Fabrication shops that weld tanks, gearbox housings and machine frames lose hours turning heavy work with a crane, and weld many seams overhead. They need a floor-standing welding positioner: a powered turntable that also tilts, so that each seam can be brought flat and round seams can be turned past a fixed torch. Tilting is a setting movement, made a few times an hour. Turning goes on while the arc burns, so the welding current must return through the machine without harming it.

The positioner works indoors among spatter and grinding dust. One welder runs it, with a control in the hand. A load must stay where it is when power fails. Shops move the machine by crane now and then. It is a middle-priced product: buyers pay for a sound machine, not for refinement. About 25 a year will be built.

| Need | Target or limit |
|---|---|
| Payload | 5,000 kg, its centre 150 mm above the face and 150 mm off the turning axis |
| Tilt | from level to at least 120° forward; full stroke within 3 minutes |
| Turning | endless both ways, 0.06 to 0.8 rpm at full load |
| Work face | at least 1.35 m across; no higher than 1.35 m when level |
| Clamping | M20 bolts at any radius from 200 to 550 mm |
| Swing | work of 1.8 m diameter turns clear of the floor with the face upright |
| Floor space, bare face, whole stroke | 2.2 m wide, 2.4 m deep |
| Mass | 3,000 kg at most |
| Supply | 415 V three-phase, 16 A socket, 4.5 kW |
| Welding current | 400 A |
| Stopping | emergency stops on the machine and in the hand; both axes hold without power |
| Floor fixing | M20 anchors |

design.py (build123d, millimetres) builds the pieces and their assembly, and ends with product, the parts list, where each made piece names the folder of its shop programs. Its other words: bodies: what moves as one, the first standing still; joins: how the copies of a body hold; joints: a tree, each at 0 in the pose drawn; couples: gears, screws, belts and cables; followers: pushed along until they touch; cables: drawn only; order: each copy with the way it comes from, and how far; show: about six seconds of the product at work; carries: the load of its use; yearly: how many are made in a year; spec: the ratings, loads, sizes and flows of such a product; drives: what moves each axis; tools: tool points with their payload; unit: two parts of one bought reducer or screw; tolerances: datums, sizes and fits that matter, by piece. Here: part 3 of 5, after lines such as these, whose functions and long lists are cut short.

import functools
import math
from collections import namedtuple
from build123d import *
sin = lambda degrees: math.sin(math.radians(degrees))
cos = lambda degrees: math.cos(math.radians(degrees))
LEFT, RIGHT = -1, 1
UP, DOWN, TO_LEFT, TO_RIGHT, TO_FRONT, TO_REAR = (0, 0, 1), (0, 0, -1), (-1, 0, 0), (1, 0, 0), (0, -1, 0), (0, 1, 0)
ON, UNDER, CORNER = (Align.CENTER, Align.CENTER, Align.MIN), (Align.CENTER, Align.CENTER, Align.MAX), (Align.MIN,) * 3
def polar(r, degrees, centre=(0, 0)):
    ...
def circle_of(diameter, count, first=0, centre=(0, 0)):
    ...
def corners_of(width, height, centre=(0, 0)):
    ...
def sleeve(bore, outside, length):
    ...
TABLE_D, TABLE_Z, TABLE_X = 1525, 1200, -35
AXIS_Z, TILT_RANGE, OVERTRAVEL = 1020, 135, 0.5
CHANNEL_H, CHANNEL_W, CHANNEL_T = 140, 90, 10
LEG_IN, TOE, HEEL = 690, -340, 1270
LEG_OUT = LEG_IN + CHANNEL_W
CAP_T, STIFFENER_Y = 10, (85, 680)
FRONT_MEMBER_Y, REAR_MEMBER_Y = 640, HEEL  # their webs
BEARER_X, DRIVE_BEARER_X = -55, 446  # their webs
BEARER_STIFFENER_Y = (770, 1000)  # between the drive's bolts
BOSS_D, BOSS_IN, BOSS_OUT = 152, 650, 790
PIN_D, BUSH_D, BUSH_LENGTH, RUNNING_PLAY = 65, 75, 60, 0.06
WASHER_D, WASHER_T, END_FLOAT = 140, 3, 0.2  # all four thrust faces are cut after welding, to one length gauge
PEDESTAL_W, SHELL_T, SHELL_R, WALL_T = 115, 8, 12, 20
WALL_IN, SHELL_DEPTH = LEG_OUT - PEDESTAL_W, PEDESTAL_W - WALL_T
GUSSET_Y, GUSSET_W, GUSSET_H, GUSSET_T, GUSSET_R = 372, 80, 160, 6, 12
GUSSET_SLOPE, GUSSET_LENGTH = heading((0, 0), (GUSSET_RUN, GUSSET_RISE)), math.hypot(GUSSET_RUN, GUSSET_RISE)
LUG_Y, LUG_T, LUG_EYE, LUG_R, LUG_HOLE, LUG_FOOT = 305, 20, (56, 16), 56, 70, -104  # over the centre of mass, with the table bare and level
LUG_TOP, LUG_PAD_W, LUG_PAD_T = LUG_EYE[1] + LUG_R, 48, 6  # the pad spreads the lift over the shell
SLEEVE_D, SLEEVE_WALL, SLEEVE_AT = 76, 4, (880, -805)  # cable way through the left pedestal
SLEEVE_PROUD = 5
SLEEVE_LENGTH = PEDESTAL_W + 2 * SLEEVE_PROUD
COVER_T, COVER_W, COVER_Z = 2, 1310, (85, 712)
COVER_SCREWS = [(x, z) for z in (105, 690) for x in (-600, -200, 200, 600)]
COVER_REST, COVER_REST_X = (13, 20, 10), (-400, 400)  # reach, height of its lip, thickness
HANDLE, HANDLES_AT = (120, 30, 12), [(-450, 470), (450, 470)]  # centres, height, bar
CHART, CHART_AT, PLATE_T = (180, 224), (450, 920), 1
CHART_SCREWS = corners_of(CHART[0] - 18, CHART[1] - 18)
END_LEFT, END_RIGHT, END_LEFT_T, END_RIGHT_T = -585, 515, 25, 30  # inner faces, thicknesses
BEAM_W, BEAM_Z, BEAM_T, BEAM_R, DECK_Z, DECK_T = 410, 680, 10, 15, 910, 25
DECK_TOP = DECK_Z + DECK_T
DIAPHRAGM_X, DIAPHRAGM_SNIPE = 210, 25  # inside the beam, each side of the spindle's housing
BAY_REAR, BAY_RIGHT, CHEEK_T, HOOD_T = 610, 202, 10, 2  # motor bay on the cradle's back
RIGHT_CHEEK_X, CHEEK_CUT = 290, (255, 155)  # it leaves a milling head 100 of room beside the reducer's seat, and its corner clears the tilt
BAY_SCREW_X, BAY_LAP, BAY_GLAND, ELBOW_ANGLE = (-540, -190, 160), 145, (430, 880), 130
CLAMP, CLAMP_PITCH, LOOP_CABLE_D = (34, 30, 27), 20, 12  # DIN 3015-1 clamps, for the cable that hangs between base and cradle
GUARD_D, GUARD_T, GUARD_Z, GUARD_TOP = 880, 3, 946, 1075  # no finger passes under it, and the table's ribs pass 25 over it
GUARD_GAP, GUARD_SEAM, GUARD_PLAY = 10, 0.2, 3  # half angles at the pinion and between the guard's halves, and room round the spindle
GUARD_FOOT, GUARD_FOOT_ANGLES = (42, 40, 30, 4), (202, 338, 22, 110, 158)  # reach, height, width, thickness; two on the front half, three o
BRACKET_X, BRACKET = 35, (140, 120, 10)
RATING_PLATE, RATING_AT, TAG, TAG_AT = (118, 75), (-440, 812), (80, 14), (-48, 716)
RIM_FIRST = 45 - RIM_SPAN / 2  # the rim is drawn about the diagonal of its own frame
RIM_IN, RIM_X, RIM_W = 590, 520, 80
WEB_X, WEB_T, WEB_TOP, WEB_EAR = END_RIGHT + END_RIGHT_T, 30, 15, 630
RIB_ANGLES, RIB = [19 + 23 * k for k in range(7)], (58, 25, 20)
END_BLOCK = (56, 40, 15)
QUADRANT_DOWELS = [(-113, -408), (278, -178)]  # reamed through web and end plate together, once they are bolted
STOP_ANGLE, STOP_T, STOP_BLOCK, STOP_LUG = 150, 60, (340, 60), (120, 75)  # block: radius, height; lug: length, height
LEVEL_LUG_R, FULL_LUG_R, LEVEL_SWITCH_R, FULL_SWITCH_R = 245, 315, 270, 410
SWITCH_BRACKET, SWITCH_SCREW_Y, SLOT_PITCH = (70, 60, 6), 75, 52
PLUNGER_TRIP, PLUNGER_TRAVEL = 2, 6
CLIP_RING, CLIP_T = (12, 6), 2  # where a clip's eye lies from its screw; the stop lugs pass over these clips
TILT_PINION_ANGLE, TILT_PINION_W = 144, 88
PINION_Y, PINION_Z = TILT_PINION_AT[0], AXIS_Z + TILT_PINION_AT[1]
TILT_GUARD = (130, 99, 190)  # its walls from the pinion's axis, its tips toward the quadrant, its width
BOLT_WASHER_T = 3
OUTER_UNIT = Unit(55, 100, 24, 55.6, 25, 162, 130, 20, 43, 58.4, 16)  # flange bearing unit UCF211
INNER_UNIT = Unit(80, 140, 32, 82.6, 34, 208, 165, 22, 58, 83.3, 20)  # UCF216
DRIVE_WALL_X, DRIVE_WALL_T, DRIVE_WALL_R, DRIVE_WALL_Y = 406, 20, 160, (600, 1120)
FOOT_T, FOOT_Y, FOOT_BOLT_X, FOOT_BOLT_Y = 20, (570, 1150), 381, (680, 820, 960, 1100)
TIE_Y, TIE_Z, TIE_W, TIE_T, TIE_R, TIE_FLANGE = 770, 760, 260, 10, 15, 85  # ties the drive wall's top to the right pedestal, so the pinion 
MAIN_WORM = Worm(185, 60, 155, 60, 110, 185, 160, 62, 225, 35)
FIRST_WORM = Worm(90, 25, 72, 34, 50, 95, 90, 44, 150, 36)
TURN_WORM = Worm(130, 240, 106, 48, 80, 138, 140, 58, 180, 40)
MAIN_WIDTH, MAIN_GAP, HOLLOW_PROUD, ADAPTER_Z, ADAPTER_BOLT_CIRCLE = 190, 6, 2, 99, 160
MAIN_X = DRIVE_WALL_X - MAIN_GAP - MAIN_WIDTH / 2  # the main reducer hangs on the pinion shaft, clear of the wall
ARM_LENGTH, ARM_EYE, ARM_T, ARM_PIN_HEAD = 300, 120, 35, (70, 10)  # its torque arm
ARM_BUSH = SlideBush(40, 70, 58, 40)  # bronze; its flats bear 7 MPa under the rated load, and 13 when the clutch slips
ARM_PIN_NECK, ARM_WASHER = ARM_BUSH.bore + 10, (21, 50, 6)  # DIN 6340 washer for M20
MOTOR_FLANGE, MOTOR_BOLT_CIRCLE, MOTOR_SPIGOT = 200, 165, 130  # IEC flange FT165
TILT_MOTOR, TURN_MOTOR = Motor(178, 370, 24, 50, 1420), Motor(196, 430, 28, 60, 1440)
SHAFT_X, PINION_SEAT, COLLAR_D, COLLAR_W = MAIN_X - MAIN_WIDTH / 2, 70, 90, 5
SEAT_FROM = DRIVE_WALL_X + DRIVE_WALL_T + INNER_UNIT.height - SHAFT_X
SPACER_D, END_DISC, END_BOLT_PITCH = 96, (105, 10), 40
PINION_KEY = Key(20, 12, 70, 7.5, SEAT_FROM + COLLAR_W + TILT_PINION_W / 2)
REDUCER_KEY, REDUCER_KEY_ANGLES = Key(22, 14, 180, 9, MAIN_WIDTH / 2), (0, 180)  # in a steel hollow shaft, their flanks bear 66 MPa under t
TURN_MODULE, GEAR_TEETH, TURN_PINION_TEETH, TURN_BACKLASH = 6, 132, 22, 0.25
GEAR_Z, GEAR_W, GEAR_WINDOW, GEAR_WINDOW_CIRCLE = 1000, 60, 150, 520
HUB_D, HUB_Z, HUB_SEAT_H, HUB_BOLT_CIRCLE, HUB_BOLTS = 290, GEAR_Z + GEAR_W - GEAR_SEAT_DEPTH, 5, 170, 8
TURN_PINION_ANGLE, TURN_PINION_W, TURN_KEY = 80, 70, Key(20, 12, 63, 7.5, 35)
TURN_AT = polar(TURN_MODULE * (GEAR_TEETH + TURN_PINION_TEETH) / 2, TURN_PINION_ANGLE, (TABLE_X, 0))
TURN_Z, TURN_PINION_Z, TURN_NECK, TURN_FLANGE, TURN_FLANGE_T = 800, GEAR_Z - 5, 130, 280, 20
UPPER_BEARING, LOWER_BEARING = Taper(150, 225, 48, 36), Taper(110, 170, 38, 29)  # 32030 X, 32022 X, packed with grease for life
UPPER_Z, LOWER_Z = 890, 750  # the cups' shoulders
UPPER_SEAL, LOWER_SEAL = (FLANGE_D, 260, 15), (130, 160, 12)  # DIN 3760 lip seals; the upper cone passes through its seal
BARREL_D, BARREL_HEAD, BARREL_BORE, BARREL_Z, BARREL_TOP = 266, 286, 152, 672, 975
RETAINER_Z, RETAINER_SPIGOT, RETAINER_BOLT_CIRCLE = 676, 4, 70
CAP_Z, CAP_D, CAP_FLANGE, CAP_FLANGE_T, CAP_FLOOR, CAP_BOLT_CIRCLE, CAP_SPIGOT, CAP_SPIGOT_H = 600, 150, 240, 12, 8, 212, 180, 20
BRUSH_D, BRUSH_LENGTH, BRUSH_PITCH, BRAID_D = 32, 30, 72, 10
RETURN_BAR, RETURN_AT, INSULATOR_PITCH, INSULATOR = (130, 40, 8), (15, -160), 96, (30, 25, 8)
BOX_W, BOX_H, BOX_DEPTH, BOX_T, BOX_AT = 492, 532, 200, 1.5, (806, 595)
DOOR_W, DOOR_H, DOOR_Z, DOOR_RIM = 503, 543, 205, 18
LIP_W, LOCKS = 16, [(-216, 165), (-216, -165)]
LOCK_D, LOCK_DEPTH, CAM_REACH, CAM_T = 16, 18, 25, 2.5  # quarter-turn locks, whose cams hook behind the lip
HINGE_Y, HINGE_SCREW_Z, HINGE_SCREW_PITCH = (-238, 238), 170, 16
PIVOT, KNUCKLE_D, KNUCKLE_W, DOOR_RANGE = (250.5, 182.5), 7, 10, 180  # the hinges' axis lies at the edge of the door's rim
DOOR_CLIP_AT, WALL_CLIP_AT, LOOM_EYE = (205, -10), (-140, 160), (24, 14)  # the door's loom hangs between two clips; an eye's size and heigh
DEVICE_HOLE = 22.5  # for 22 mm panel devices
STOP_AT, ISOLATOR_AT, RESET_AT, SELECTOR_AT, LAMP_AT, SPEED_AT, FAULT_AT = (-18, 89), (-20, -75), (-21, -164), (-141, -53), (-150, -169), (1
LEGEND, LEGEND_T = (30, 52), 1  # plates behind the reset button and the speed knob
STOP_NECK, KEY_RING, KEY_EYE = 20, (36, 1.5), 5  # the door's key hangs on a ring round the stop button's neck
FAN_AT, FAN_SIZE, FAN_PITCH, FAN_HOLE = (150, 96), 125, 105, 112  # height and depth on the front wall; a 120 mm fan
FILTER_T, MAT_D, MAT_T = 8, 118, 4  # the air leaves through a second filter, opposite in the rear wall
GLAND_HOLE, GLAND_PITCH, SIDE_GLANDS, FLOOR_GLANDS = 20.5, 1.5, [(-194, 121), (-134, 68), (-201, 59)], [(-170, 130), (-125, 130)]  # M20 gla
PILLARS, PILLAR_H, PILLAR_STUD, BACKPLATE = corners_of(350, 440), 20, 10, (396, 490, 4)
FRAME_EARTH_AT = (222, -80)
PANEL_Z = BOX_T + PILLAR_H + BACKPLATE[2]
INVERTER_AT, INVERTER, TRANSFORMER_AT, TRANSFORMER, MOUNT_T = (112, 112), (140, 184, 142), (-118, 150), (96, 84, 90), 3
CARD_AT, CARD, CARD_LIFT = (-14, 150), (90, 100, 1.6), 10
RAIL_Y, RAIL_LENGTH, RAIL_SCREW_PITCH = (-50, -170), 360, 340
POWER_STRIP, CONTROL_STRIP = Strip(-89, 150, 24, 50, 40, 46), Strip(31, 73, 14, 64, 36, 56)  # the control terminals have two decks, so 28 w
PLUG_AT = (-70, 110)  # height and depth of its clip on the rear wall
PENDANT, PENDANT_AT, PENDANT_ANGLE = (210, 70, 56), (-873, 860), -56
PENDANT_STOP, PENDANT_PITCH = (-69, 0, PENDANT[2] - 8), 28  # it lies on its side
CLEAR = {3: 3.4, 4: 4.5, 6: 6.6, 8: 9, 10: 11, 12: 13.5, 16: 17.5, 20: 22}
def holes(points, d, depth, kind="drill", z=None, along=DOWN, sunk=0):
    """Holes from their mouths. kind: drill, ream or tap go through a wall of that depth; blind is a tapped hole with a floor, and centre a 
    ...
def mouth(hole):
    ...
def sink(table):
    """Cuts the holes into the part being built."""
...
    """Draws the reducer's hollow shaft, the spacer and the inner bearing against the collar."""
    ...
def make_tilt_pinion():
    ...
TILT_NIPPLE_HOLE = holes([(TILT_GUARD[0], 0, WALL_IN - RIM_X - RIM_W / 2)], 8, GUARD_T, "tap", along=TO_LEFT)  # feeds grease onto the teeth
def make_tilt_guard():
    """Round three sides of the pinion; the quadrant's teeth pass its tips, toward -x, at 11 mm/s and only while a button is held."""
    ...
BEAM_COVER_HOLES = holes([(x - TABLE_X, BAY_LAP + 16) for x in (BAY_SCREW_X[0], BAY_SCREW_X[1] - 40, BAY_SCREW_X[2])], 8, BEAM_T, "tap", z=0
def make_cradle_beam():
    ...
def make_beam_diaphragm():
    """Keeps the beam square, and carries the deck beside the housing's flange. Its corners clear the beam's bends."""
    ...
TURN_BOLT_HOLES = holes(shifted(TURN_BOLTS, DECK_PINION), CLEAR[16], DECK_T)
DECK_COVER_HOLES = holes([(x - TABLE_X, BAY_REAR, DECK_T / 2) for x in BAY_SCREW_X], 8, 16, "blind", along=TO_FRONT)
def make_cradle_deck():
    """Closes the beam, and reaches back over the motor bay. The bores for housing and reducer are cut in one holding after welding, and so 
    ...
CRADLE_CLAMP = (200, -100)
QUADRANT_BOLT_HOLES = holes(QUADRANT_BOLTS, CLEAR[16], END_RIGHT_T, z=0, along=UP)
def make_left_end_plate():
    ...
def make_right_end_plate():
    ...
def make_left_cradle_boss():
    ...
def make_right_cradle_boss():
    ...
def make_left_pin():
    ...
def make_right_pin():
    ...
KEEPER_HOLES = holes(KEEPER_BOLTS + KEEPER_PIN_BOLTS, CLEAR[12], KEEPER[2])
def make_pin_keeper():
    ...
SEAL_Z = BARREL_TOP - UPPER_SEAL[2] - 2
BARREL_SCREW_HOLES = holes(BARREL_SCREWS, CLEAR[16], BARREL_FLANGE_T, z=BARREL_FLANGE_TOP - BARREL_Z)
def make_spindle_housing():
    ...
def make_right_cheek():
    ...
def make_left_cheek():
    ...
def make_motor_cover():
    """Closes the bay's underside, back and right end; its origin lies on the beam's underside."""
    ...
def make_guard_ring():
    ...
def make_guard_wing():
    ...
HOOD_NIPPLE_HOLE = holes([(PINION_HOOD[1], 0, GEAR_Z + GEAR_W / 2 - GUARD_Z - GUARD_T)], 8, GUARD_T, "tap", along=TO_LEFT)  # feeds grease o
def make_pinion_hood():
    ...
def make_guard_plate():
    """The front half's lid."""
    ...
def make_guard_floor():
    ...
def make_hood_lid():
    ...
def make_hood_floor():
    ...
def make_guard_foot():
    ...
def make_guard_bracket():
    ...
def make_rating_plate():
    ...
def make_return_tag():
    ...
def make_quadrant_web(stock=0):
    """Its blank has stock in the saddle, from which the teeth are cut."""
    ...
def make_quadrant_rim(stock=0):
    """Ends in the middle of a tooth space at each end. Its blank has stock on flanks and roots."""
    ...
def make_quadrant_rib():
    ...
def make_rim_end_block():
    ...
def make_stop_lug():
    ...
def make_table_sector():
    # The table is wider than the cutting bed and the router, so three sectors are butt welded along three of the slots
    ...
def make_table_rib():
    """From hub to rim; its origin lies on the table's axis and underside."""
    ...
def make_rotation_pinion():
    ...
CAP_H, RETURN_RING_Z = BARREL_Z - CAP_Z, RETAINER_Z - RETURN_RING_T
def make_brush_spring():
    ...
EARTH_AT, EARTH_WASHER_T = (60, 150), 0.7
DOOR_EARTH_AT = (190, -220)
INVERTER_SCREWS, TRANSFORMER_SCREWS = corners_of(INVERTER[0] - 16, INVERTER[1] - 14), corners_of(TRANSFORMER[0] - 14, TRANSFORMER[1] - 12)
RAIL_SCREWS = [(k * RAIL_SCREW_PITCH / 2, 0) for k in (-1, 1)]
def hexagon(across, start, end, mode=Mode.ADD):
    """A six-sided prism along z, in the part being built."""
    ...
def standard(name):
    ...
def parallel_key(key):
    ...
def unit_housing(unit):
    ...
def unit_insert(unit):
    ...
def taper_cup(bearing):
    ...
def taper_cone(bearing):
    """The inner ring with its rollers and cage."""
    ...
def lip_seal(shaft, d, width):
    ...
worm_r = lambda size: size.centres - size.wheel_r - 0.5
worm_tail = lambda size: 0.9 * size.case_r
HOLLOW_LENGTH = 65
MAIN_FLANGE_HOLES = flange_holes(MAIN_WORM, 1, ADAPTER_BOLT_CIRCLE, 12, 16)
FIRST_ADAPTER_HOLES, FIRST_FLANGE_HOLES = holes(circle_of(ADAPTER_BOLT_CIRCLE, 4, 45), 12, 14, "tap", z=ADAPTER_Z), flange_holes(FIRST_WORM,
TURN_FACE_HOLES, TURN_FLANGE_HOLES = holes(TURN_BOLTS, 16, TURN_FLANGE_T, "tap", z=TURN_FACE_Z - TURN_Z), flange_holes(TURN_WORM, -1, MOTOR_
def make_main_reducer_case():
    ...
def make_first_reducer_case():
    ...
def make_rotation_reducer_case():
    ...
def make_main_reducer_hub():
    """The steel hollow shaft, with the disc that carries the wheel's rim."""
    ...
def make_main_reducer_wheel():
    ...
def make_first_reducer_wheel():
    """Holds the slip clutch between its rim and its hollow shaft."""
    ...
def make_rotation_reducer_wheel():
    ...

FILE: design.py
def worm_shaft(size, motor=None):
    """Along z from the input flange: hollow for a motor's shaft, or with a keyed shaft end of its own."""
    with BuildPart() as part:
        drum(2 * worm_r(size), size.reach - size.wheel_r / 2, size.reach + size.wheel_r / 2)
        drum(2 * worm_r(size) - 10, HOLLOW_LENGTH + 2 if size.shaft < 2 * worm_r(size) - 10 else 2, size.reach + worm_tail(size) - 14)
        if motor:
            drum(size.shaft, 2, HOLLOW_LENGTH)
            drum(motor.shaft, 0, motor.shaft_length + 1, mode=Mode.SUBTRACT)
            block((0, motor.shaft / 2 + 3.3), (-4, 4), (0, motor.shaft_length), Mode.SUBTRACT)
        else:
            drum(size.shaft, -ADAPTER_Z - 45, size.reach)
            block((0, size.shaft / 2 + 3), (-5, 5), (-ADAPTER_Z - 40, 60 - ADAPTER_Z))
    return part.part


MOTOR_HOLES = holes(circle_of(MOTOR_BOLT_CIRCLE, 4, 45), 10, 14, "tap", z=0)
TERMINAL_BOX = (100, 50, -100)  # side, height, place along the motor


def motor_stator(motor):
    """Its flange lies on z = 0 and its terminal box on +x; the cowl covers the fan, and the brake if it has one."""
    cowl, (side, height, middle) = -0.62 * motor.length, TERMINAL_BOX
    with BuildPart() as part:
        add(turned([(0, -motor.length), (motor.d - 24, -motor.length), (motor.d, 12 - motor.length), (motor.d, cowl), (motor.d - 24, cowl),
                    (motor.d - 24, -40), (130, -30), (130, -14), (MOTOR_FLANGE, -14), (MOTOR_FLANGE, 0),
                    (MOTOR_SPIGOT, 0), (MOTOR_SPIGOT, 3.5), (MOTOR_SPIGOT - 16, 3.5), (MOTOR_SPIGOT - 16, 0), (0, 0)]))
        with Locations((0, 0, cowl)), PolarLocations(motor.d / 2 - 8, 24):
            Box(14, 3, -cowl - 45, align=ON)
        block((0, motor.d / 2 + height), (-side / 2, side / 2), (middle - side / 2, middle + side / 2))
        drum(0.52 * motor.d + 0.6, cowl + 19.95, -54.95, mode=Mode.SUBTRACT)
        drum(0.8 * motor.d, cowl - 45, cowl - 15, mode=Mode.SUBTRACT)
        drum(motor.shaft + 0.1, cowl - 45, 0, mode=Mode.SUBTRACT)
        for d in (0.75 * motor.d, 0.6 * motor.d, 0.45 * motor.d, 0.3 * motor.d):  # fan grille
            add(turned(sleeve(d - 12, d, 8)).moved(Pos(Z=-motor.length)), mode=Mode.SUBTRACT)
        sink(MOTOR_HOLES)
    return part.part


def motor_rotor(motor):
    cowl = -0.62 * motor.length
    with BuildPart() as part:
        drum(motor.shaft, cowl - 40, motor.shaft_length)
        drum(0.52 * motor.d, cowl + 20, -55)
        drum(0.74 * motor.d, cowl - 40, cowl - 20)
        block((0, motor.shaft / 2 + 3), (-4, 4), (5, motor.shaft_length - 5))
    return part.part


# ---------------------------------------------------------------- bought fittings and switchgear

SWITCH_H, PLUNGER_LENGTH = 30, 40

def make_limit_switch():
    """EN 50047 body, its plunger toward +y, and its cable gland behind."""
    with BuildPart() as part:
        block((-15.5, 15.5), (-20, 40), (0, SWITCH_H))
        block((-12, 12), (40, 60), (3, SWITCH_H - 3))
        with Locations(Plane((0, 60, SWITCH_H / 2), z_dir=TO_FRONT)):
            Cylinder(4.05, PLUNGER_LENGTH - (SWITCH_SCREW_Y + PLUNGER_TRIP - 60) + PLUNGER_TRAVEL, align=ON, mode=Mode.SUBTRACT)
        with Locations(Plane((0, -20, SWITCH_H / 2), z_dir=TO_FRONT)):
            Cylinder(9, 12, align=ON)
        sink(holes([hole.at[:2] for hole in SWITCH_SCREW_HOLES], CLEAR[4], SWITCH_H))
    return part.part


def make_switch_plunger():
    with BuildPart() as part:
        Cylinder(4, PLUNGER_LENGTH, align=UNDER)
    return part.part


def make_grease_nipple():
    with BuildPart() as part:
        add(turned([(2, -6), (8, -6), (8, 0), (5, 0), (5, 7), (6.5, 8.5), (6.5, 10), (4, 12), (2, 12)]))
        hexagon(9, 0, 4)
        drum(2, -6, 12, mode=Mode.SUBTRACT)
    return part.part


def make_brush():
    return turned(sleeve(0, BRUSH_D, BRUSH_LENGTH))


def threaded_post(across, height, stud):
    """A hexagon with an M8 stud below and an M8 hole above."""
    with BuildPart() as part:
        hexagon(across, 0, height)
        drum(8, -stud, 0)
        drum(8, height - 12, height, mode=Mode.SUBTRACT)
    return part.part


CLEAT_RING, CLEAT_T = (22, 12), 3  # where its eye lies from its screw


def cable_eye(ring, t):
    aside, r = ring
    with BuildPart() as part:
        block((-9, aside), (-7, 7), (0, t))
        with Locations(Plane((aside, 0, r), z_dir=TO_REAR)):
            Cylinder(r, 14)
            Cylinder(r - 2, 14, mode=Mode.SUBTRACT)
        drum(CLEAR[6], 0, t, mode=Mode.SUBTRACT)
    return part.part


def make_cable_cleat():
    return cable_eye(CLEAT_RING, CLEAT_T)


def make_cable_clip():
    return cable_eye(CLIP_RING, CLIP_T)


def make_cable_clamp():
    with BuildPart() as part:
        add(plate(*CLAMP, 2, holes(clamp_screws(), CLEAR[6], CLAMP[2])))
        with Locations(Plane((0, 0, CLAMP[2] / 2), z_dir=TO_REAR)):
            Cylinder(LOOP_CABLE_D / 2, CLAMP[1], mode=Mode.SUBTRACT)
    return part.part


def make_loom_clip():
    d, height = LOOM_EYE
    with BuildPart() as part:
        add(plate(d + 4, d + 4, 2.5, 3))
        with Locations(Plane((0, 0, height), z_dir=TO_REAR)):
            Cylinder(d / 2, 10)
            Cylinder(d / 2 - 2, 10, mode=Mode.SUBTRACT)
    return part.part


HANDLE_HOLES = holes(HANDLE_FEET, 6, 12, "blind", z=0, along=UP)


def make_cover_handle():
    (left, _), (right, _), (_, height, bar) = *HANDLE_FEET, HANDLE
    with BuildPart() as part:
        with BuildLine(Plane.XZ):
            FilletPolyline((left, 0), (left, height), (right, height), (right, 0), radius=bar)
        with BuildSketch(), Locations((left, 0)):
            Circle(bar / 2)
        sweep()
        sink(HANDLE_HOLES)
    return part.part


def make_sleeve_grommet():
    seat = SLEEVE_D - 2 * SLEEVE_WALL + 0.4
    return turned([(seat - 8, -12), (seat, -12), (seat, 0), (SLEEVE_D, 0), (SLEEVE_D, 3), (seat - 4, 3), (seat - 8, 1)])


GLAND_OUT, GLAND_IN = 24, 10


def make_gland():
    with BuildPart() as part:
        add(turned([(0, -GLAND_IN), (20, -GLAND_IN), (20, 8), (23, 8), (23, 19), (17, GLAND_OUT), (0, GLAND_OUT)]))
        hexagon(24, 0, 5)
        hexagon(24, 9, 16)
        drum(13, -GLAND_IN, GLAND_OUT, mode=Mode.SUBTRACT)
    return part.part


ELBOW_R = 3 * LOOP_CABLE_D
ELBOW_H = END_LEFT_T + CLAMP[2] / 2  # its mouth lies in line with the cradle's clamp
ELBOW_MOUTH = Location(Plane((ELBOW_R, 0, ELBOW_H), z_dir=TO_RIGHT))


def make_elbow_gland():
    """Screws in along z, and grips the cable at its mouth, toward +x."""
    with BuildPart() as part:
        with BuildLine(Plane.XZ):
            FilletPolyline((0, -GLAND_IN), (0, ELBOW_H), (ELBOW_R + 8, ELBOW_H), radius=ELBOW_R)
        with BuildSketch(Plane.XY.offset(-GLAND_IN)):
            Circle(10)
            Circle(6.5, mode=Mode.SUBTRACT)
        sweep()
        with BuildSketch():
            RegularPolygon(12, 6, major_radius=False)
            Circle(9, mode=Mode.SUBTRACT)
        extrude(amount=5)
        with Locations(ELBOW_MOUTH):
            add(turned([(13, 8), (23, 8), (23, 19), (17, GLAND_OUT), (13, GLAND_OUT)]))
    return part.part


def make_gland_nut():
    with BuildPart() as part:
        hexagon(26, 0, 6)
        drum(20, 0, 6, mode=Mode.SUBTRACT)
    return part.part


BARREL_LENGTH, CONTACT_SIZE, CONTACT_DEPTH, ISOLATOR_SIZE, ISOLATOR_DEPTH = 12, (30, 44), 30, (56, 60), 60


def panel_head(profile):
    """The part of a 22 mm device that stands before the door, from its outline above z = 0."""
    return turned([(0, -BARREL_LENGTH), (22, -BARREL_LENGTH), (22, 0), *profile])


def make_stop_button():
    return panel_head([(30, 0), (30, 14), (STOP_NECK, 14), (STOP_NECK, 22), (40, 24), (40, 32), (32, 38), (0, 40)])


def make_stop_collar():
    return turned(sleeve(DEVICE_HOLE, 60, 1))


def make_legend_plate():
    with BuildPart() as part:
        with BuildSketch():
            with Locations((0, (LEGEND[1] - LEGEND[0]) / 2)):
                RectangleRounded(*LEGEND, 2)
            Circle(DEVICE_HOLE / 2, mode=Mode.SUBTRACT)
        extrude(amount=LEGEND_T)
    return part.part


def make_push_button():
    return panel_head([(30, 0), (30, 12), (24, 12), (24, 15), (0, 16)])


def make_lamp():
    return panel_head([(28, 0), (28, 5), (22, 5), (20, 11), (0, 13)])


def make_selector():
    with BuildPart() as part:
        add(panel_head([(30, 0), (30, 10), (0, 10)]))
        block((-3.5, 3.5), (-14, 14), (10, 24))
    return part.part


def make_speed_knob():
    return panel_head([(34, 0), (34, 4), (24, 6), (22, 24), (0, 25)])


def make_isolator_handle():
    with BuildPart() as part:
        add(panel_head([(30, 0), (30, 3), (0, 3)]))
        add(plate(80, 72, 46, 6))
        block((-35, 35), (-31, 31), (10, 46), Mode.SUBTRACT)
        drum(44, 10, 24)
        block((-27, 27), (-6, 6), (10, 40))
    return part.part


def contact_body(width, height, depth):
    """Screws onto a head's barrel from behind the door."""
    with BuildPart() as part:
        Box(width, height, depth, align=UNDER)
        drum(22, -BARREL_LENGTH, 0, mode=Mode.SUBTRACT)
    return part.part


CAM_SQUARE, CAM_Z = 6, -LOCK_DEPTH - 0.1 - CAM_T
CAM_SCREW_HOLE = holes([(0, 0)], 4, 9, "blind", z=CAM_Z + 0.2, along=UP)


def make_door_lock():
    return turned([(10.1, -LOCK_DEPTH), (LOCK_D, -LOCK_DEPTH), (LOCK_D, 0), (24, 0), (22, 4), (14.1, 4), (14.1, -3), (10.1, -3)])


def make_lock_barrel():
    """A double-bit key turns it, and its square turns the cam."""
    with BuildPart() as part:
        add(turned([(0, CAM_Z + CAM_T), (10, CAM_Z + CAM_T), (10, -2.95), (14, -2.95), (14, -1), (5, -1), (5, 3), (0, 3)]))
        block((-1, 1), (-6, 6), (-1, 2))
        with Locations((0, 0, CAM_Z + 0.2)):
            Box(CAM_SQUARE, CAM_SQUARE, CAM_T, align=ON)
        sink(CAM_SCREW_HOLE)
    return part.part


def make_lock_cam():
    """Cranked up to the lip's underside; a ramp on each edge draws the door onto its gasket."""
    lip = BOX_DEPTH - BOX_T - DOOR_Z
    with BuildPart() as part:
        with BuildSketch(Plane.XZ):
            Polygon((-CAM_REACH, lip), (-CAM_REACH, lip - CAM_T), (-16, lip - CAM_T), (-13, CAM_Z), (8, CAM_Z), (8, CAM_Z + CAM_T), (-11, CAM_Z + CAM_T), (-14, lip), align=None)
        extrude(amount=7, both=True)
        with BuildSketch(Plane.YZ.offset(-CAM_REACH)):
            for way in (-1, 1):
                Polygon((way * 2, lip), (way * 7, lip), (way * 7, lip - 2), align=None)
        extrude(amount=CAM_REACH - 12, dir=TO_RIGHT, mode=Mode.SUBTRACT)
        Box(CAM_SQUARE + 0.1, CAM_SQUARE + 0.1, 2 * LOCK_DEPTH + 4 * CAM_T, mode=Mode.SUBTRACT)
    return part.part


def make_lock_nut():
    with BuildPart() as part:
        hexagon(20, 0, 4)
        drum(LOCK_D, 0, 4, mode=Mode.SUBTRACT)
    return part.part


def make_door_key():
    """Hangs by its eye, with its socket downward."""
    with BuildPart() as part:
        with BuildSketch():
            Circle(6)
            with Locations((0, -11)):
                SlotOverall(32, 12)
            Circle(KEY_EYE / 2, mode=Mode.SUBTRACT)
        extrude(amount=2, both=True)
        with Locations(Plane((0, -12, 0), z_dir=TO_FRONT)):
            Cylinder(5, 40, align=ON)
    return part.part


def make_key_ring():
    with BuildPart() as part:
        Torus(KEY_RING[0] / 2, KEY_RING[1] / 2)
    return part.part


# A hinge's origin lies on its axis
WALL_INSIDE, RIM_INSIDE = BOX_W / 2 - BOX_T - PIVOT[0], DOOR_W / 2 - BOX_T - PIVOT[0]
HINGE_HOLES = holes([(WALL_INSIDE, k * HINGE_SCREW_PITCH / 2, HINGE_SCREW_Z - PIVOT[1]) for k in (-1, 1)], 4, 5, "tap", along=TO_LEFT)


def knuckle(d, start, end, mode=Mode.ADD):
    """A cylinder along y, in the part being built."""
    with Locations(Plane((0, min(start, end), 0), z_dir=TO_REAR)):
        Cylinder(d / 2, abs(end - start), align=ON, mode=mode)


def make_door_hinge():
    """The fixed leaf lies inside the front wall, and reaches out through its notch."""
    r, half, edge = KNUCKLE_D / 2, KNUCKLE_W / 2, BOX_DEPTH - PIVOT[1]
    with BuildPart() as part:
        block((WALL_INSIDE - 5, WALL_INSIDE), (-3 * half, 3 * half), (HINGE_SCREW_Z - PIVOT[1] - 6, edge - BOX_T))
        block((WALL_INSIDE, WALL_INSIDE + BOX_T), (-half, half), (-r, edge))
        block((WALL_INSIDE, 0), (-half, half), (-r, r))
        knuckle(KNUCKLE_D, -half, half)
        knuckle(3, -3 * half, 3 * half)
        sink(HINGE_HOLES)
    return part.part


def make_hinge_leaf():
    """The moving leaf is welded inside the door's rim."""
    half = KNUCKLE_W / 2
    with BuildPart() as part:
        block((RIM_INSIDE - 2, RIM_INSIDE), (-3 * half, 3 * half), (0, BOX_DEPTH - PIVOT[1] - 3))
        knuckle(KNUCKLE_D, -3 * half, 3 * half)
        knuckle(KNUCKLE_D + 3, -half - 0.1, half + 0.1, Mode.SUBTRACT)
        knuckle(3.1, -3 * half, 3 * half, Mode.SUBTRACT)
    return part.part


FAN_HOLES = holes(corners_of(FAN_PITCH, FAN_PITCH), 4, 12, "blind", z=0)


def make_box_fan():
    with BuildPart() as part:
        Box(120, 120, 25, align=UNDER)
        drum(FAN_HOLE, -25, 0, mode=Mode.SUBTRACT)
        drum(44, -25, -3)
        with Locations((0, 0, -14)), PolarLocations(38, 7):
            Box(40, 22, 2, rotation=(35, 0, 0))
        sink(FAN_HOLES)
    return part.part


def make_fan_filter():
    with BuildPart() as part:
        add(plate(FAN_SIZE, FAN_SIZE, FILTER_T, 4, holes(corners_of(FAN_PITCH, FAN_PITCH), CLEAR[4], FILTER_T)))
        with BuildSketch():
            for d in (110, 86, 62, 38):
                Circle(d / 2)
                Circle(d / 2 - 8, mode=Mode.SUBTRACT)
            for angle in (45, -45):
                Rectangle(FAN_SIZE, 8, angle, mode=Mode.SUBTRACT)
        extrude(amount=FILTER_T, mode=Mode.SUBTRACT)
        drum(MAT_D + 0.5, 0, MAT_T, mode=Mode.SUBTRACT)
    return part.part


def make_filter_mat():
    return turned(sleeve(0, MAT_D, MAT_T))


RAIL_H, SHOULDER_H, NOSE_H = 7.5, 58, 80


def make_rail():
    """EN 60715 top hat rail, 35 x 7.5."""
    half = [(13.5, 0), (13.5, RAIL_H - 1), (17.5, RAIL_H - 1), (17.5, RAIL_H), (12.5, RAIL_H), (12.5, 1)]
    with BuildPart() as part:
        with BuildSketch(Plane.YZ):
            Polygon(*half, *[(-y, z) for y, z in reversed(half)], align=None)
        extrude(amount=RAIL_LENGTH / 2, both=True)
        sink(holes(RAIL_SCREWS, CLEAR[4], 1))
    return part.part


def rail_device(width, poles, height=84, shoulder=SHOULDER_H, nose=NOSE_H):
    """Clips over the rail's lips; its terminals lie in a row on each shoulder."""
    with BuildPart() as part:
        block((-width / 2, width / 2), (-height / 2, height / 2), (4, shoulder))
        block((-width / 2, width / 2), (-height / 4, height / 4), (shoulder, nose))
        block((-width, width), (-17, 17), (4, RAIL_H), Mode.SUBTRACT)
        block((-width, width), (-17.55, 17.55), (RAIL_H - 1.05, RAIL_H), Mode.SUBTRACT)
        with Locations((0, 0, shoulder)), GridLocations(width / poles, 0.76 * height, poles, 2):
            Cylinder(min(2.5, width / poles / 3), 3, align=UNDER, mode=Mode.SUBTRACT)
    return part.part


def make_control_strip():
    """A second row of ways lies on its upper deck."""
    _, width, terminals, height, _, nose = CONTROL_STRIP
    with BuildPart() as part:
        add(rail_device(*CONTROL_STRIP[1:]))
        with Locations((0, 0, nose)), GridLocations(width / terminals, 0.76 * height / 2, terminals, 2):
            Cylinder(width / terminals / 3, 3, align=UNDER, mode=Mode.SUBTRACT)
    return part.part


def make_inverter():
    width, height, depth = INVERTER
    with BuildPart() as part:
        add(plate(width, height, MOUNT_T, 4, holes(INVERTER_SCREWS, CLEAR[4], MOUNT_T)))
        block((-width / 2, width / 2), (15 - height / 2, height / 2 - 15), (MOUNT_T, depth))
        with Locations((0, 0, 25)), GridLocations(12, 0, 11, 1):
            Box(7, height, 34, mode=Mode.SUBTRACT)  # heat sink
        block((-35, 35), (10, 55), (depth - 2, depth), Mode.SUBTRACT)
    return part.part


def make_transformer():
    width, height, depth = TRANSFORMER
    with BuildPart() as part:
        add(plate(width, height, MOUNT_T, 3, holes(TRANSFORMER_SCREWS, CLEAR[4], MOUNT_T)))
        block((-width / 2, width / 2), (-22, 22), (MOUNT_T, depth - 10))
        block((-30, 30), (-38, 38), (18, depth - 24))
        block((-35, 35), (-10, 10), (depth - 10, depth))
    return part.part


def make_earth_lug():
    with BuildPart() as part:
        drum(12, 0, 1)
        block((0, 20), (-3, 3), (0, 1))
        block((12, 20), (-3, 3), (0, 5))
        drum(6.4, 0, 1, mode=Mode.SUBTRACT)
    return part.part


def make_pendant():
    length, width, height = PENDANT
    with BuildPart() as part:
        Box(length, width, height, align=ON)
        fillet(part.edges(), 9)
        x, _, floor = PENDANT_STOP
        block((20 - length / 2, length / 2 - 14), (-19, 19), (floor, height), Mode.SUBTRACT)
        drum(22, floor - BARREL_LENGTH, floor, (x, 0), Mode.SUBTRACT)
        for k in range(1, 6):  # up, down, forward, reverse, stop
            drum(24, floor, height - 1, (x + 5 + PENDANT_PITCH * k, 0))
        roller(20, -length / 2 - 22, -length / 2, (0, height / 2))
    return part.part


PLUG_GRIP, PLUG_STANDOFF, PLUG_TAIL = 50, 36, -75


def make_supply_plug():
    """IEC 60309, 16 A, five poles."""
    with BuildPart() as part:
        add(turned([(0, PLUG_TAIL), (22, PLUG_TAIL), (34, -50), (PLUG_GRIP, -35), (PLUG_GRIP, 10), (66, 10), (66, 22), (56, 22), (56, 60), (50, 60), (50, 24), (0, 24)]))
        for place in circle_of(28, 5):
            drum(5, 24, 56, place)
    return part.part


CLIP_HOLE = holes([(-PLUG_STANDOFF, 0, 0)], 4, 10, "tap", along=TO_RIGHT)


def make_plug_clip():
    with BuildPart() as part:
        drum(PLUG_GRIP + 6, -10, 10)
        block((-PLUG_STANDOFF, 0), (-12, 12), (-10, 10))
        drum(PLUG_GRIP, -10, 10, mode=Mode.SUBTRACT)
        block((0, PLUG_GRIP), (-PLUG_GRIP / 2 + 0.6, PLUG_GRIP / 2 - 0.6), (-10, 10), Mode.SUBTRACT)
        sink(CLIP_HOLE)
    return part.part


# ---------------------------------------------------------------- places


def frame(origin, z=UP, x=None):
    return Location(Plane(origin, x_dir=x, z_dir=z))


def across(x, y=0, z=AXIS_Z):
    """Looks along +x: a piece's x is the machine's y, and its y is up."""
    return frame((x, y, z), TO_RIGHT, TO_REAR)


def outward(side, x):
    """On the tilt axis, with z toward that side and x toward the rear."""
    return frame((x, 0, AXIS_Z), (side, 0, 0), TO_REAR)


def on_table_axis(z, angle=0):
    return Pos(TABLE_X, 0, z) * Rot(Z=angle)


def in_holes(place, table, lift=0):
    return [place * mouth(hole) * Pos(Z=lift) for hole in table]


def spots(place, points, z=0):
    return [place * Pos(x, y, z) for x, y in points]


def channel_along_y(side, x, y):
    return frame((x, y, CHANNEL_H / 2), TO_REAR, (0, 0, side))


def stop_frame(angle, r, offset, x):
    return across(x) * Rot(Z=180 + angle) * Pos(r, offset)


SIDES, FLIP = (LEFT, RIGHT), Rot(X=180)
REAR_MEMBER = frame((-LEG_IN, REAR_MEMBER_Y, CHANNEL_H / 2), TO_RIGHT, UP)
STIFFENERS = [(web + side * (CHANNEL_W + CHANNEL_T) / 2, y)
              for web, side, places in ((-LEG_IN, LEFT, STIFFENER_Y), (LEG_IN, RIGHT, STIFFENER_Y), (DRIVE_BEARER_X, LEFT, BEARER_STIFFENER_Y)) for y in places]
LEFT_WALL, RIGHT_WALL = across(-WALL_IN - WALL_T), across(WALL_IN)
BOSSES, SLEEVE = [outward(side, side * BOSS_IN) for side in SIDES], across(-LEG_OUT - SLEEVE_PROUD) * Pos(*SLEEVE_AT)
DRIVE_COVER, CHART_PLACE = frame((0, HEEL + COVER_T, 0), TO_FRONT, TO_RIGHT), frame((-LEG_OUT, *CHART_AT), TO_LEFT, TO_FRONT)
SWITCH_PLACES = [stop_frame(STOP_ANGLE, r, tip - way * SWITCH_SCREW_Y, WALL_IN) * (Rot(Y=180) if way > 0 else FLIP) for r, way, tip in SWITCHES]
PLUNGERS = [place * frame((0, SWITCH_SCREW_Y + out, SWITCH_BRACKET[2] + SWITCH_H / 2), TO_REAR) for place, out in zip(SWITCH_PLACES, (0, PLUNGER_TRIP))]
CLEATS = [frame((x, REAR_CLEAT_Y, CHANNEL_H), UP, TO_FRONT) for x in REAR_CLEAT_X]
LEFT_END, RIGHT_END, WEB = across(END_LEFT - END_LEFT_T), across(END_RIGHT), across(WEB_X)
CLIPS = [stop_frame(STOP_ANGLE, *at, WALL_IN) * Rot(Z=way - 90) * Rot(Y=180) * Pos(-CLIP_RING[0], 0) for at, way in WALL_CLIPS]
CLAMPS = [LEFT_WALL * Pos(*at, WALL_T) * Rot(Z=way - 90) for at, way in WALL_CLAMPS] + [LEFT_END * Pos(*CRADLE_CLAMP) * Rot(Y=180)]

DRIVE_WALL, DRIVE_FOOT = across(DRIVE_WALL_X, PINION_Y, PINION_Z), Pos(*FOOT_AT, CHANNEL_H)
DRIVE_TIE = Pos(WALL_IN, TIE_Y, TIE_Z) * Rot(Z=180)
SHAFT = across(SHAFT_X, PINION_Y, PINION_Z) * Rot(Z=TILT_PINION_ANGLE)
TILT_GUARD_PLACE = across(WALL_IN, PINION_Y, PINION_Z) * Rot(Z=180 + TILT_PINION_ANGLE) * FLIP
OUTER_PLACE, INNER_PLACE = frame((WALL_IN, PINION_Y, PINION_Z), TO_LEFT, TO_REAR), DRIVE_WALL * Pos(Z=DRIVE_WALL_T)
END_PLATE, ARM_PLACE = SHAFT * Pos(Z=-HOLLOW_PROUD - END_DISC[1]), DRIVE_WALL * Pos(0, -ARM_LENGTH)
ARM_BUSH_PLACE = ARM_PLACE * Pos(Z=-MAIN_GAP - ARM_BUSH.length)
MAIN_WORM_Y, MAIN_FOOT_Z = PINION_Y + MAIN_WORM.centres, PINION_Z - MAIN_WORM.reach
MAIN_REDUCER, FIRST_REDUCER = frame((MAIN_X, PINION_Y, PINION_Z), TO_LEFT, UP), Pos(MAIN_X, MAIN_WORM_Y, MAIN_FOOT_Z - ADAPTER_Z)
TILT_MOTOR_PLACE = frame((MAIN_X - FIRST_WORM.reach, MAIN_WORM_Y + FIRST_WORM.centres, MAIN_FOOT_Z - ADAPTER_Z), TO_RIGHT, UP)

BEAM, DECK, CAP_PLACE = on_table_axis(BEAM_Z), on_table_axis(DECK_Z), on_table_axis(CAP_Z)
GUARD_FEET = [on_table_axis(DECK_TOP, angle) * Pos(GUARD_D / 2, 0) for angle in GUARD_FOOT_ANGLES] + [TILT_GUARD_PLACE * Rot(Z=way * 90) * Pos(TILT_GUARD[0], 0) for way in (-1, 1)]
KEEPERS = [outward(RIGHT, END_LEFT), outward(LEFT, END_RIGHT)]
LEFT_CHEEK, ELBOW, BARREL = across(END_LEFT, BEAM_W / 2, BEAM_Z), frame((END_LEFT, *BAY_GLAND), TO_LEFT, (0, *polar(1, ELBOW_ANGLE))), on_table_axis(BARREL_Z)
TURN_REDUCER, TURN_PINION = Pos(*TURN_AT, TURN_Z), Pos(*TURN_AT, TURN_PINION_Z) * Rot(Z=TURN_PINION_ANGLE + 180)
TURN_MOTOR_PLACE = across(TURN_AT[0] - TURN_WORM.reach, TURN_AT[1] - TURN_WORM.centres, TURN_Z)
GEAR_ANGLE = TURN_PINION_ANGLE + 180 / GEAR_TEETH
GEAR, HUB_PLACE, RETAINER, RETURN_RING_PLACE = (on_table_axis(z, GEAR_ANGLE) for z in (GEAR_Z, HUB_Z, RETAINER_Z, RETURN_RING_Z))
HOOD = on_table_axis(GUARD_Z + GUARD_T, TURN_PINION_ANGLE)
NIPPLES = [place * mouth(NIPPLE_HOLE[0]) for place in BOSSES] + in_holes(TILT_GUARD_PLACE, TILT_NIPPLE_HOLE) + in_holes(HOOD, HOOD_NIPPLE_HOLE)
BAR = Pos(*RETURN_AT, BEAM_Z - INSULATOR[1] - RETURN_BAR[2])
BRUSH_Z = RETURN_RING_Z - BRUSH_LENGTH

BOX = frame((-LEG_OUT, *BOX_AT), TO_LEFT, TO_FRONT)
PANEL, DOOR = BOX * Pos(Z=PANEL_Z), BOX * Pos(Z=DOOR_Z)
FRONT_WALL, BOX_FLOOR = BOX * frame((BOX_W / 2, 0, 0), TO_RIGHT, TO_REAR), BOX * frame((0, -BOX_H / 2, 0), TO_FRONT, TO_RIGHT)
REAR_WALL = BOX * frame((BOX_T - BOX_W / 2, 0, 0), TO_RIGHT, TO_REAR)  # its inner face
FILTERS = [FRONT_WALL * Pos(*FAN_AT), REAR_WALL * Pos(*FAN_AT, -BOX_T) * FLIP]
BOX_GLANDS = spots(FRONT_WALL, SIDE_GLANDS) + spots(BOX_FLOOR, FLOOR_GLANDS)
EARTH_STUDS = [BOX_FLOOR * Pos(*EARTH_AT) * FLIP, DOOR * Pos(*DOOR_EARTH_AT) * Rot(Y=180)]
FRAME_EARTH = BOX * Pos(*FRAME_EARTH_AT) * Rot(Z=-90)
PLUG = BOX * frame((-BOX_W / 2 - PLUG_STANDOFF, *PLUG_AT), TO_REAR, TO_LEFT)
BOX_TOP = BOX_AT[1] + BOX_H / 2
PENDANT_PLACE = Pos(*PENDANT_AT, BOX_TOP + PENDANT[1] / 2) * Rot(Z=PENDANT_ANGLE) * Rot(X=-90) * Pos(Z=-PENDANT[2] / 2)
HINGES, LOCK_PLACES = [BOX * Pos(PIVOT[0], y, PIVOT[1]) for y in HINGE_Y], spots(DOOR, LOCKS)
LOOM_CLIPS = [DOOR * Pos(*DOOR_CLIP_AT, -BOX_T) * Rot(Y=180), BOX * Pos(BOX_W / 2 - BOX_T, *WALL_CLIP_AT) * Rot(Y=-90)]
RING_PLACE = DOOR * Pos(STOP_AT[0], STOP_AT[1] + (STOP_NECK + KEY_RING[1] - KEY_RING[0]) / 2, 19)
DOOR_KEY = RING_PLACE * Pos(Y=(KEY_RING[1] - KEY_RING[0] - KEY_EYE) / 2 + 0.1) * Rot(Y=90)
CARD_Z = CARD_LIFT + 2 - BACKPLATE[2]

if __name__ == "__main__":
    leg_cap, stiffener, gusset, boss, bush, washer = make_leg_cap(), make_leg_stiffener(), make_foot_gusset(), make_trunnion_boss(), make_trunnion_bush(), make_thrust_washer()
    lug, nipple, bracket, switch, cleat, keeper = make_lifting_lug(), make_grease_nipple(), make_switch_bracket(), make_limit_switch(), make_cable_cleat(), make_pin_keeper()
    cover_rest, handle, rib, stop_lug, reducer_key = make_cover_rest(), make_cover_handle(), make_quadrant_rib(), make_stop_lug(), parallel_key(REDUCER_KEY)
    guard_foot, table_sector, table_rib, brush, spring = make_guard_foot(), make_table_sector(), make_table_rib(), make_brush(), make_brush_spring()
    insulator, pillar, gland, gland_nut, rail = threaded_post(*INSULATOR), threaded_post(13, PILLAR_H, PILLAR_STUD), make_gland(), make_gland_nut(), make_rail()
    contact_block, lock, hinge, earth_lug, plunger = contact_body(*CONTACT_SIZE, CONTACT_DEPTH), make_door_lock(), make_door_hinge(), make_earth_lug(), make_switch_plunger()
    toothed_washer, grommet, clip, guard_wing, diaphragm = turned(sleeve(6.4, 11, EARTH_WASHER_T)), make_sleeve_grommet(), make_cable_clip(), make_guard_wing(), make_beam_diaphragm()
    lock_barrel, lock_cam, lock_nut, hinge_leaf, loom_clip = make_lock_barrel(), make_lock_cam(), make_lock_nut(), make_hinge_leaf(), make_loom_clip()
    stop_button, legend_plate, lug_pad, clamp, fan_filter, filter_mat = make_stop_button(), make_legend_plate(), make_lug_pad(), make_cable_clamp(), make_fan_filter(), make_filter_mat()
    assembly = Compound(children=[
        channel_along_y(LEFT, -LEG_IN, TOE) * make_left_leg(),  # Left leg-1
        channel_along_y(RIGHT, LEG_IN, TOE) * make_right_leg(),  # Right leg-1
        *[frame((side * (LEG_IN + CHANNEL_W / 2), y, CHANNEL_H / 2), TO_FRONT, TO_RIGHT) * leg_cap for side in SIDES for y in (TOE, HEEL + CAP_T)],  # Leg cap
        *[frame((x, y + CAP_T, CHANNEL_H / 2), TO_FRONT, TO_RIGHT) * stiffener for x, y in STIFFENERS],  # Leg stiffener
        frame((-LEG_IN, FRONT_MEMBER_Y, CHANNEL_H / 2), TO_RIGHT, UP) * make_front_member(),  # Front member-1
        REAR_MEMBER * make_rear_member(),  # Rear member-1
        channel_along_y(RIGHT, BEARER_X, FRONT_MEMBER_Y) * make_bearer(),  # Bearer-1
        channel_along_y(LEFT, DRIVE_BEARER_X, FRONT_MEMBER_Y) * make_drive_bearer(),  # Drive bearer-1
        across(-LEG_OUT) * make_left_shell(),  # Left shell-1
        frame((LEG_OUT, 0, AXIS_Z), TO_LEFT, TO_FRONT) * make_right_shell(),  # Right shell-1
        LEFT_WALL * make_left_wall(),  # Left wall-1
        RIGHT_WALL * make_right_wall(),  # Right wall-1

        *[frame((side * (LEG_IN + GUSSET_W / 2), GUSSET_Y, CHANNEL_H), (0, sin(GUSSET_SLOPE), -cos(GUSSET_SLOPE)), (0, cos(GUSSET_SLOPE), sin(GUSSET_SLOPE))) * gusset for side in SIDES],  # Foot gusset
        *[place * boss for place in BOSSES],  # Trunnion boss
        *[frame((side * LEG_OUT, LUG_Y + LUG_T / 2, AXIS_Z + (LUG_TOP + LUG_FOOT) / 2), (side, 0, 0), TO_REAR) * lug_pad for side in SIDES],  # Lug pad
        *[frame((side * (LEG_OUT + LUG_PAD_T), LUG_Y + LUG_T * (side > 0), AXIS_Z), (0, -side, 0), (side, 0, 0)) * lug for side in SIDES],  # Lifting lug
        SLEEVE * make_cable_sleeve(),  # Cable sleeve-1
        *[place * grommet for place in (SLEEVE * FLIP, SLEEVE * Pos(Z=SLEEVE_LENGTH))],  # Sleeve grommet
        across(-WALL_IN) * make_rear_housing(),  # Rear housing-1
        stop_frame(STOP_ANGLE, STOP_BLOCK[0], 0, WALL_IN - STOP_BLOCK[1]) * make_stop_block(),  # Stop block-1
        *[across(x - COVER_REST[2] / 2, HEEL, COVER_Z[0]) * cover_rest for x in COVER_REST_X],  # Cover rest
        DRIVE_COVER * make_drive_cover(),  # Drive cover-1
        *[place * FLIP * handle for place in spots(DRIVE_COVER, HANDLES_AT)],  # Cover handle
        *[place * standard("Handle screw") for place in spots(DRIVE_COVER, HANDLE_SCREWS, COVER_T)],  # Handle screw
        *[place * FLIP * standard("Drive cover screw") for place in spots(DRIVE_COVER, COVER_SCREWS)],  # Drive cover screw
        *[place * Pos(Z=z) * bush for place in BOSSES for z in (0, BOSS_LENGTH - BUSH_LENGTH)],  # Trunnion bush
        *[place * Pos(Z=-WASHER_T - END_FLOAT / 2) * washer for place in BOSSES],  # Thrust washer
        *[place * nipple for place in NIPPLES],  # Grease nipple
        *[place * mouth(JIG_HOLE[0]) * standard("Jig plug") for place in BOSSES],  # Jig plug
        CHART_PLACE * make_load_chart(),  # Load chart-1
        *[place * standard("Chart screw") for place in spots(CHART_PLACE, CHART_SCREWS, PLATE_T)],  # Chart screw
        *[place * bracket for place in SWITCH_PLACES],  # Switch bracket
        *[place * Pos(k * SLOT_PITCH / 2, 0, SWITCH_BRACKET[2]) * standard("Bracket screw") for place in SWITCH_PLACES for k in (-1, 1)],  # Bracket screw
        *[place * Pos(Z=SWITCH_BRACKET[2]) * switch for place in SWITCH_PLACES],  # Limit switch
        *[place * plunger for place in PLUNGERS],  # Switch plunger
        *[hole * standard("Switch screw") for place in SWITCH_PLACES for hole in in_holes(place, SWITCH_SCREW_HOLES, SWITCH_H)],  # Switch screw
        *[place * cleat for place in CLEATS],  # Cable cleat
        *[place * clip for place in CLIPS],  # Cable clip
        *[place * Pos(Z=t) * standard("Cleat screw") for places, t in ((CLEATS, CLEAT_T), (CLIPS, CLIP_T)) for place in places],  # Cleat screw
        *[place * clamp for place in CLAMPS],  # Cable clamp
        *[hole * standard("Clamp screw") for place in CLAMPS for hole in spots(place, clamp_screws(), CLAMP[2])],  # Clamp screw

        DRIVE_WALL * make_drive_wall(),  # Drive wall-1
        ARM_PLACE * make_arm_pin(),  # Arm pin-1
        DRIVE_FOOT * make_drive_foot(),  # Drive foot-1
        *[place * standard("Foot bolt") for place in in_holes(DRIVE_FOOT, FOOT_BOLT_HOLES)],  # Foot bolt
        *[place * FLIP * standard("Foot nut") for place in in_holes(DRIVE_FOOT, FOOT_BOLT_HOLES, -FOOT_T - CHANNEL_T)],  # Foot nut
        *[place * FLIP * standard("Foot dowel") for place in in_holes(DRIVE_FOOT, FOOT_DOWEL_HOLES)],  # Foot dowel
        DRIVE_TIE * make_drive_tie(),  # Drive tie-1
        *[place * standard("Tie bolt") for place in in_holes(DRIVE_TIE, TIE_BOLT_HOLES)],  # Tie bolt
        *[place * FLIP * standard("Tie dowel") for place in in_holes(DRIVE_TIE, TIE_DOWEL_HOLES)],  # Tie dowel
        OUTER_PLACE * unit_housing(OUTER_UNIT),  # Bearing unit housing-1
        OUTER_PLACE * unit_insert(OUTER_UNIT),  # Bearing unit insert-1
        *[place * standard("Bearing washer") for place in spots(OUTER_PLACE, unit_bolts(OUTER_UNIT), OUTER_UNIT.flange)],  # Bearing washer
        *[place * standard("Bearing bolt") for place in spots(OUTER_PLACE, unit_bolts(OUTER_UNIT), OUTER_UNIT.flange + BOLT_WASHER_T)],  # Bearing bolt
        INNER_PLACE * unit_housing(INNER_UNIT),  # Inner unit housing-1
        INNER_PLACE * unit_insert(INNER_UNIT),  # Inner unit insert-1
        *[place * standard("Inner unit washer") for place in spots(INNER_PLACE, unit_bolts(INNER_UNIT), INNER_UNIT.flange)],  # Inner unit washer
        *[place * standard("Inner unit bolt") for place in spots(INNER_PLACE, unit_bolts(INNER_UNIT), INNER_UNIT.flange + BOLT_WASHER_T)],  # Inner unit bolt
        *[hole * FLIP * standard("Unit dowel") for place, unit in ((OUTER_PLACE, OUTER_UNIT), (INNER_PLACE, INNER_UNIT)) for hole in spots(place, unit_dowels(unit), unit.flange)],  # Unit dowel
        TILT_GUARD_PLACE * make_tilt_guard(),  # Tilt guard-1
        SHAFT * make_pinion_shaft(),  # Pinion shaft-1
        SHAFT * Pos(Z=SEAT_FROM + COLLAR_W) * make_tilt_pinion(),  # Tilt pinion-1
        SHAFT * Pos(PINION_SEAT / 2 - PINION_KEY.depth, 0, PINION_KEY.middle) * parallel_key(PINION_KEY),  # Pinion key-1
        *[SHAFT * Rot(Z=angle) * Pos(INNER_UNIT.bore / 2 - REDUCER_KEY.depth, 0, REDUCER_KEY.middle) * reducer_key for angle in REDUCER_KEY_ANGLES],  # Reducer key
        SHAFT * Pos(Z=SPACER_FROM) * make_reducer_spacer(),  # Reducer spacer-1
        MAIN_REDUCER * make_main_reducer_case(),  # Main reducer case-1
        SHAFT * Pos(Z=MAIN_WIDTH / 2) * make_main_reducer_hub(),  # Main reducer hub-1
        SHAFT * Pos(Z=MAIN_WIDTH / 2) * make_main_reducer_wheel(),  # Main reducer wheel-1
        Pos(MAIN_X, MAIN_WORM_Y, MAIN_FOOT_Z) * worm_shaft(MAIN_WORM),  # Main reducer worm-1
        ARM_BUSH_PLACE * make_arm_bush(),  # Arm bush-1
        ARM_BUSH_PLACE * FLIP * turned(sleeve(*ARM_WASHER)),  # Arm washer-1
        ARM_BUSH_PLACE * FLIP * Pos(Z=ARM_WASHER[2]) * standard("Arm bolt"),  # Arm bolt-1
        END_PLATE * make_shaft_end_plate(),  # Shaft end plate-1
        *[place * standard("End plate bolt") for place in in_holes(END_PLATE, END_PLATE_HOLES)],  # End plate bolt
        FIRST_REDUCER * make_first_reducer_case(),  # First reducer case-1
        FIRST_REDUCER * make_first_reducer_wheel(),  # First reducer wheel-1
        TILT_MOTOR_PLACE * worm_shaft(FIRST_WORM, TILT_MOTOR),  # First reducer worm-1
        *[place * standard("Adapter bolt") for place in in_holes(MAIN_REDUCER, MAIN_FLANGE_HOLES)],  # Adapter bolt
        TILT_MOTOR_PLACE * motor_stator(TILT_MOTOR),  # Tilt motor stator-1
        TILT_MOTOR_PLACE * motor_rotor(TILT_MOTOR),  # Tilt motor rotor-1
        *[place * standard("Motor bolt") for place in in_holes(FIRST_REDUCER, FIRST_FLANGE_HOLES) + in_holes(TURN_REDUCER, TURN_FLANGE_HOLES)],  # Motor bolt

        BEAM * make_cradle_beam(),  # Cradle beam-1
        *[frame((TABLE_X + side * DIAPHRAGM_X, 0, BEAM_Z + BEAM_T), (side, 0, 0), (0, side, 0)) * diaphragm for side in SIDES],  # Beam diaphragm
        DECK * make_cradle_deck(),  # Cradle deck-1
        LEFT_END * make_left_end_plate(),  # Left end plate-1
        RIGHT_END * make_right_end_plate(),  # Right end plate-1
        outward(LEFT, END_LEFT) * make_left_cradle_boss(),  # Left cradle boss-1
        outward(RIGHT, END_RIGHT) * make_right_cradle_boss(),  # Right cradle boss-1
        BARREL * make_spindle_housing(),  # Spindle housing-1
        *[place * standard("Housing screw") for place in in_holes(BARREL, BARREL_SCREW_HOLES)],  # Housing screw
        LEFT_CHEEK * make_left_cheek(),  # Left cheek-1
        across(RIGHT_CHEEK_X, BEAM_W / 2, BEAM_Z) * make_right_cheek(),  # Right cheek-1
        across(BRACKET_X, -BEAM_W / 2, GUARD_Z) * make_guard_bracket(),  # Guard bracket-1
        outward(LEFT, END_LEFT) * make_left_pin(),  # Left pin-1
        outward(RIGHT, END_RIGHT) * make_right_pin(),  # Right pin-1
        *[place * keeper for place in KEEPERS],  # Pin keeper
        *[hole * standard("Keeper bolt") for place in KEEPERS for hole in in_holes(place, KEEPER_HOLES)],  # Keeper bolt
        WEB * make_quadrant_web(),  # Quadrant web-1
        across(RIM_X) * Rot(Z=180 - RIM_FIRST) * make_quadrant_rim(),  # Quadrant rim-1
        *[stop_frame(angle, RIM_IN - 0.1, side * RIB[2] / 2, WEB_X + WEB_T * (side > 0)) * Rot(X=side * 90) * rib for side in SIDES for angle in RIB_ANGLES],  # Quadrant rib
        across(WEB_X - END_BLOCK[1] / 2, END_BLOCK[0] / 2 - RIM_IN - 25) * Rot(X=-90) * make_rim_end_block(),  # Rim end block-1
        stop_frame(STOP_ANGLE + OVERTRAVEL, LEVEL_LUG_R + STOP_LUG[0] / 2, STOP_T, WEB_X + WEB_T) * stop_lug,  # Stop lug-1
        stop_frame(STOP_ANGLE - TILT_RANGE - OVERTRAVEL, FULL_LUG_R + STOP_LUG[0] / 2, -STOP_T, WEB_X + WEB_T) * stop_lug,  # Stop lug-2
        *[place * standard("Quadrant bolt") for place in in_holes(RIGHT_END, QUADRANT_BOLT_HOLES)],  # Quadrant bolt
        *[place * standard("Quadrant dowel") for place in spots(RIGHT_END, QUADRANT_DOWELS)],  # Quadrant dowel
        frame((RATING_AT[0], -BEAM_W / 2, RATING_AT[1]), TO_FRONT, TO_RIGHT) * make_rating_plate(),  # Rating plate-1
        frame((TAG_AT[0], -BEAM_W / 2, TAG_AT[1]), TO_FRONT, TO_RIGHT) * make_return_tag(),  # Return tag-1
        on_table_axis(GUARD_Z + GUARD_T, TURN_PINION_ANGLE + 90 + GUARD_SEAM) * make_guard_ring(),  # Guard ring-1
        on_table_axis(GUARD_Z, TURN_PINION_ANGLE + 180) * make_guard_floor(),  # Guard floor-1
        on_table_axis(GUARD_TOP - GUARD_T, TURN_PINION_ANGLE + 180) * make_guard_plate(),  # Guard plate-1
        *[on_table_axis(GUARD_Z + GUARD_T, TURN_PINION_ANGLE + angle) * guard_wing for angle in (GUARD_SEAM - 90, GUARD_GAP)],  # Guard wing
        HOOD * make_pinion_hood(),  # Pinion hood-1
        on_table_axis(GUARD_Z, TURN_PINION_ANGLE) * make_hood_floor(),  # Hood floor-1
        on_table_axis(GUARD_TOP - GUARD_T, TURN_PINION_ANGLE) * make_hood_lid(),  # Hood lid-1
        *[place * guard_foot for place in GUARD_FEET],  # Guard foot
        *[place * Pos(GUARD_SCREW_OUT, 0, GUARD_FOOT[3]) * standard("Guard screw") for place in GUARD_FEET],  # Guard screw
        BEAM * make_motor_cover(),  # Motor cover-1
        *[place * standard("Motor cover screw") for place in in_holes(BEAM, BEAM_COVER_HOLES, HOOD_T) + in_holes(DECK, DECK_COVER_HOLES, HOOD_T)],  # Motor cover screw
        ELBOW * make_elbow_gland(),  # Elbow gland-1

        TURN_REDUCER * make_rotation_reducer_case(),  # Rotation reducer case-1
        TURN_PINION * Pos(Z=TURN_Z - TURN_PINION_Z) * make_rotation_reducer_wheel(),  # Rotation reducer wheel-1
        TURN_MOTOR_PLACE * worm_shaft(TURN_WORM, TURN_MOTOR),  # Rotation reducer worm-1
        *[place * standard("Rotation reducer bolt") for place in in_holes(DECK, TURN_BOLT_HOLES)],  # Rotation reducer bolt
        TURN_MOTOR_PLACE * motor_stator(TURN_MOTOR),  # Rotation motor stator-1
        TURN_MOTOR_PLACE * motor_rotor(TURN_MOTOR),  # Rotation motor rotor-1
        TURN_PINION * make_rotation_pinion(),  # Rotation pinion-1
        on_table_axis(UPPER_Z) * taper_cup(UPPER_BEARING),  # Upper bearing cup-1
        on_table_axis(UPPER_Z) * taper_cone(UPPER_BEARING),  # Upper bearing cone-1
        on_table_axis(LOWER_Z) * FLIP * taper_cup(LOWER_BEARING),  # Lower bearing cup-1
        on_table_axis(LOWER_Z) * FLIP * taper_cone(LOWER_BEARING),  # Lower bearing cone-1
        on_table_axis(SEAL_Z) * lip_seal(*UPPER_SEAL),  # Upper seal-1
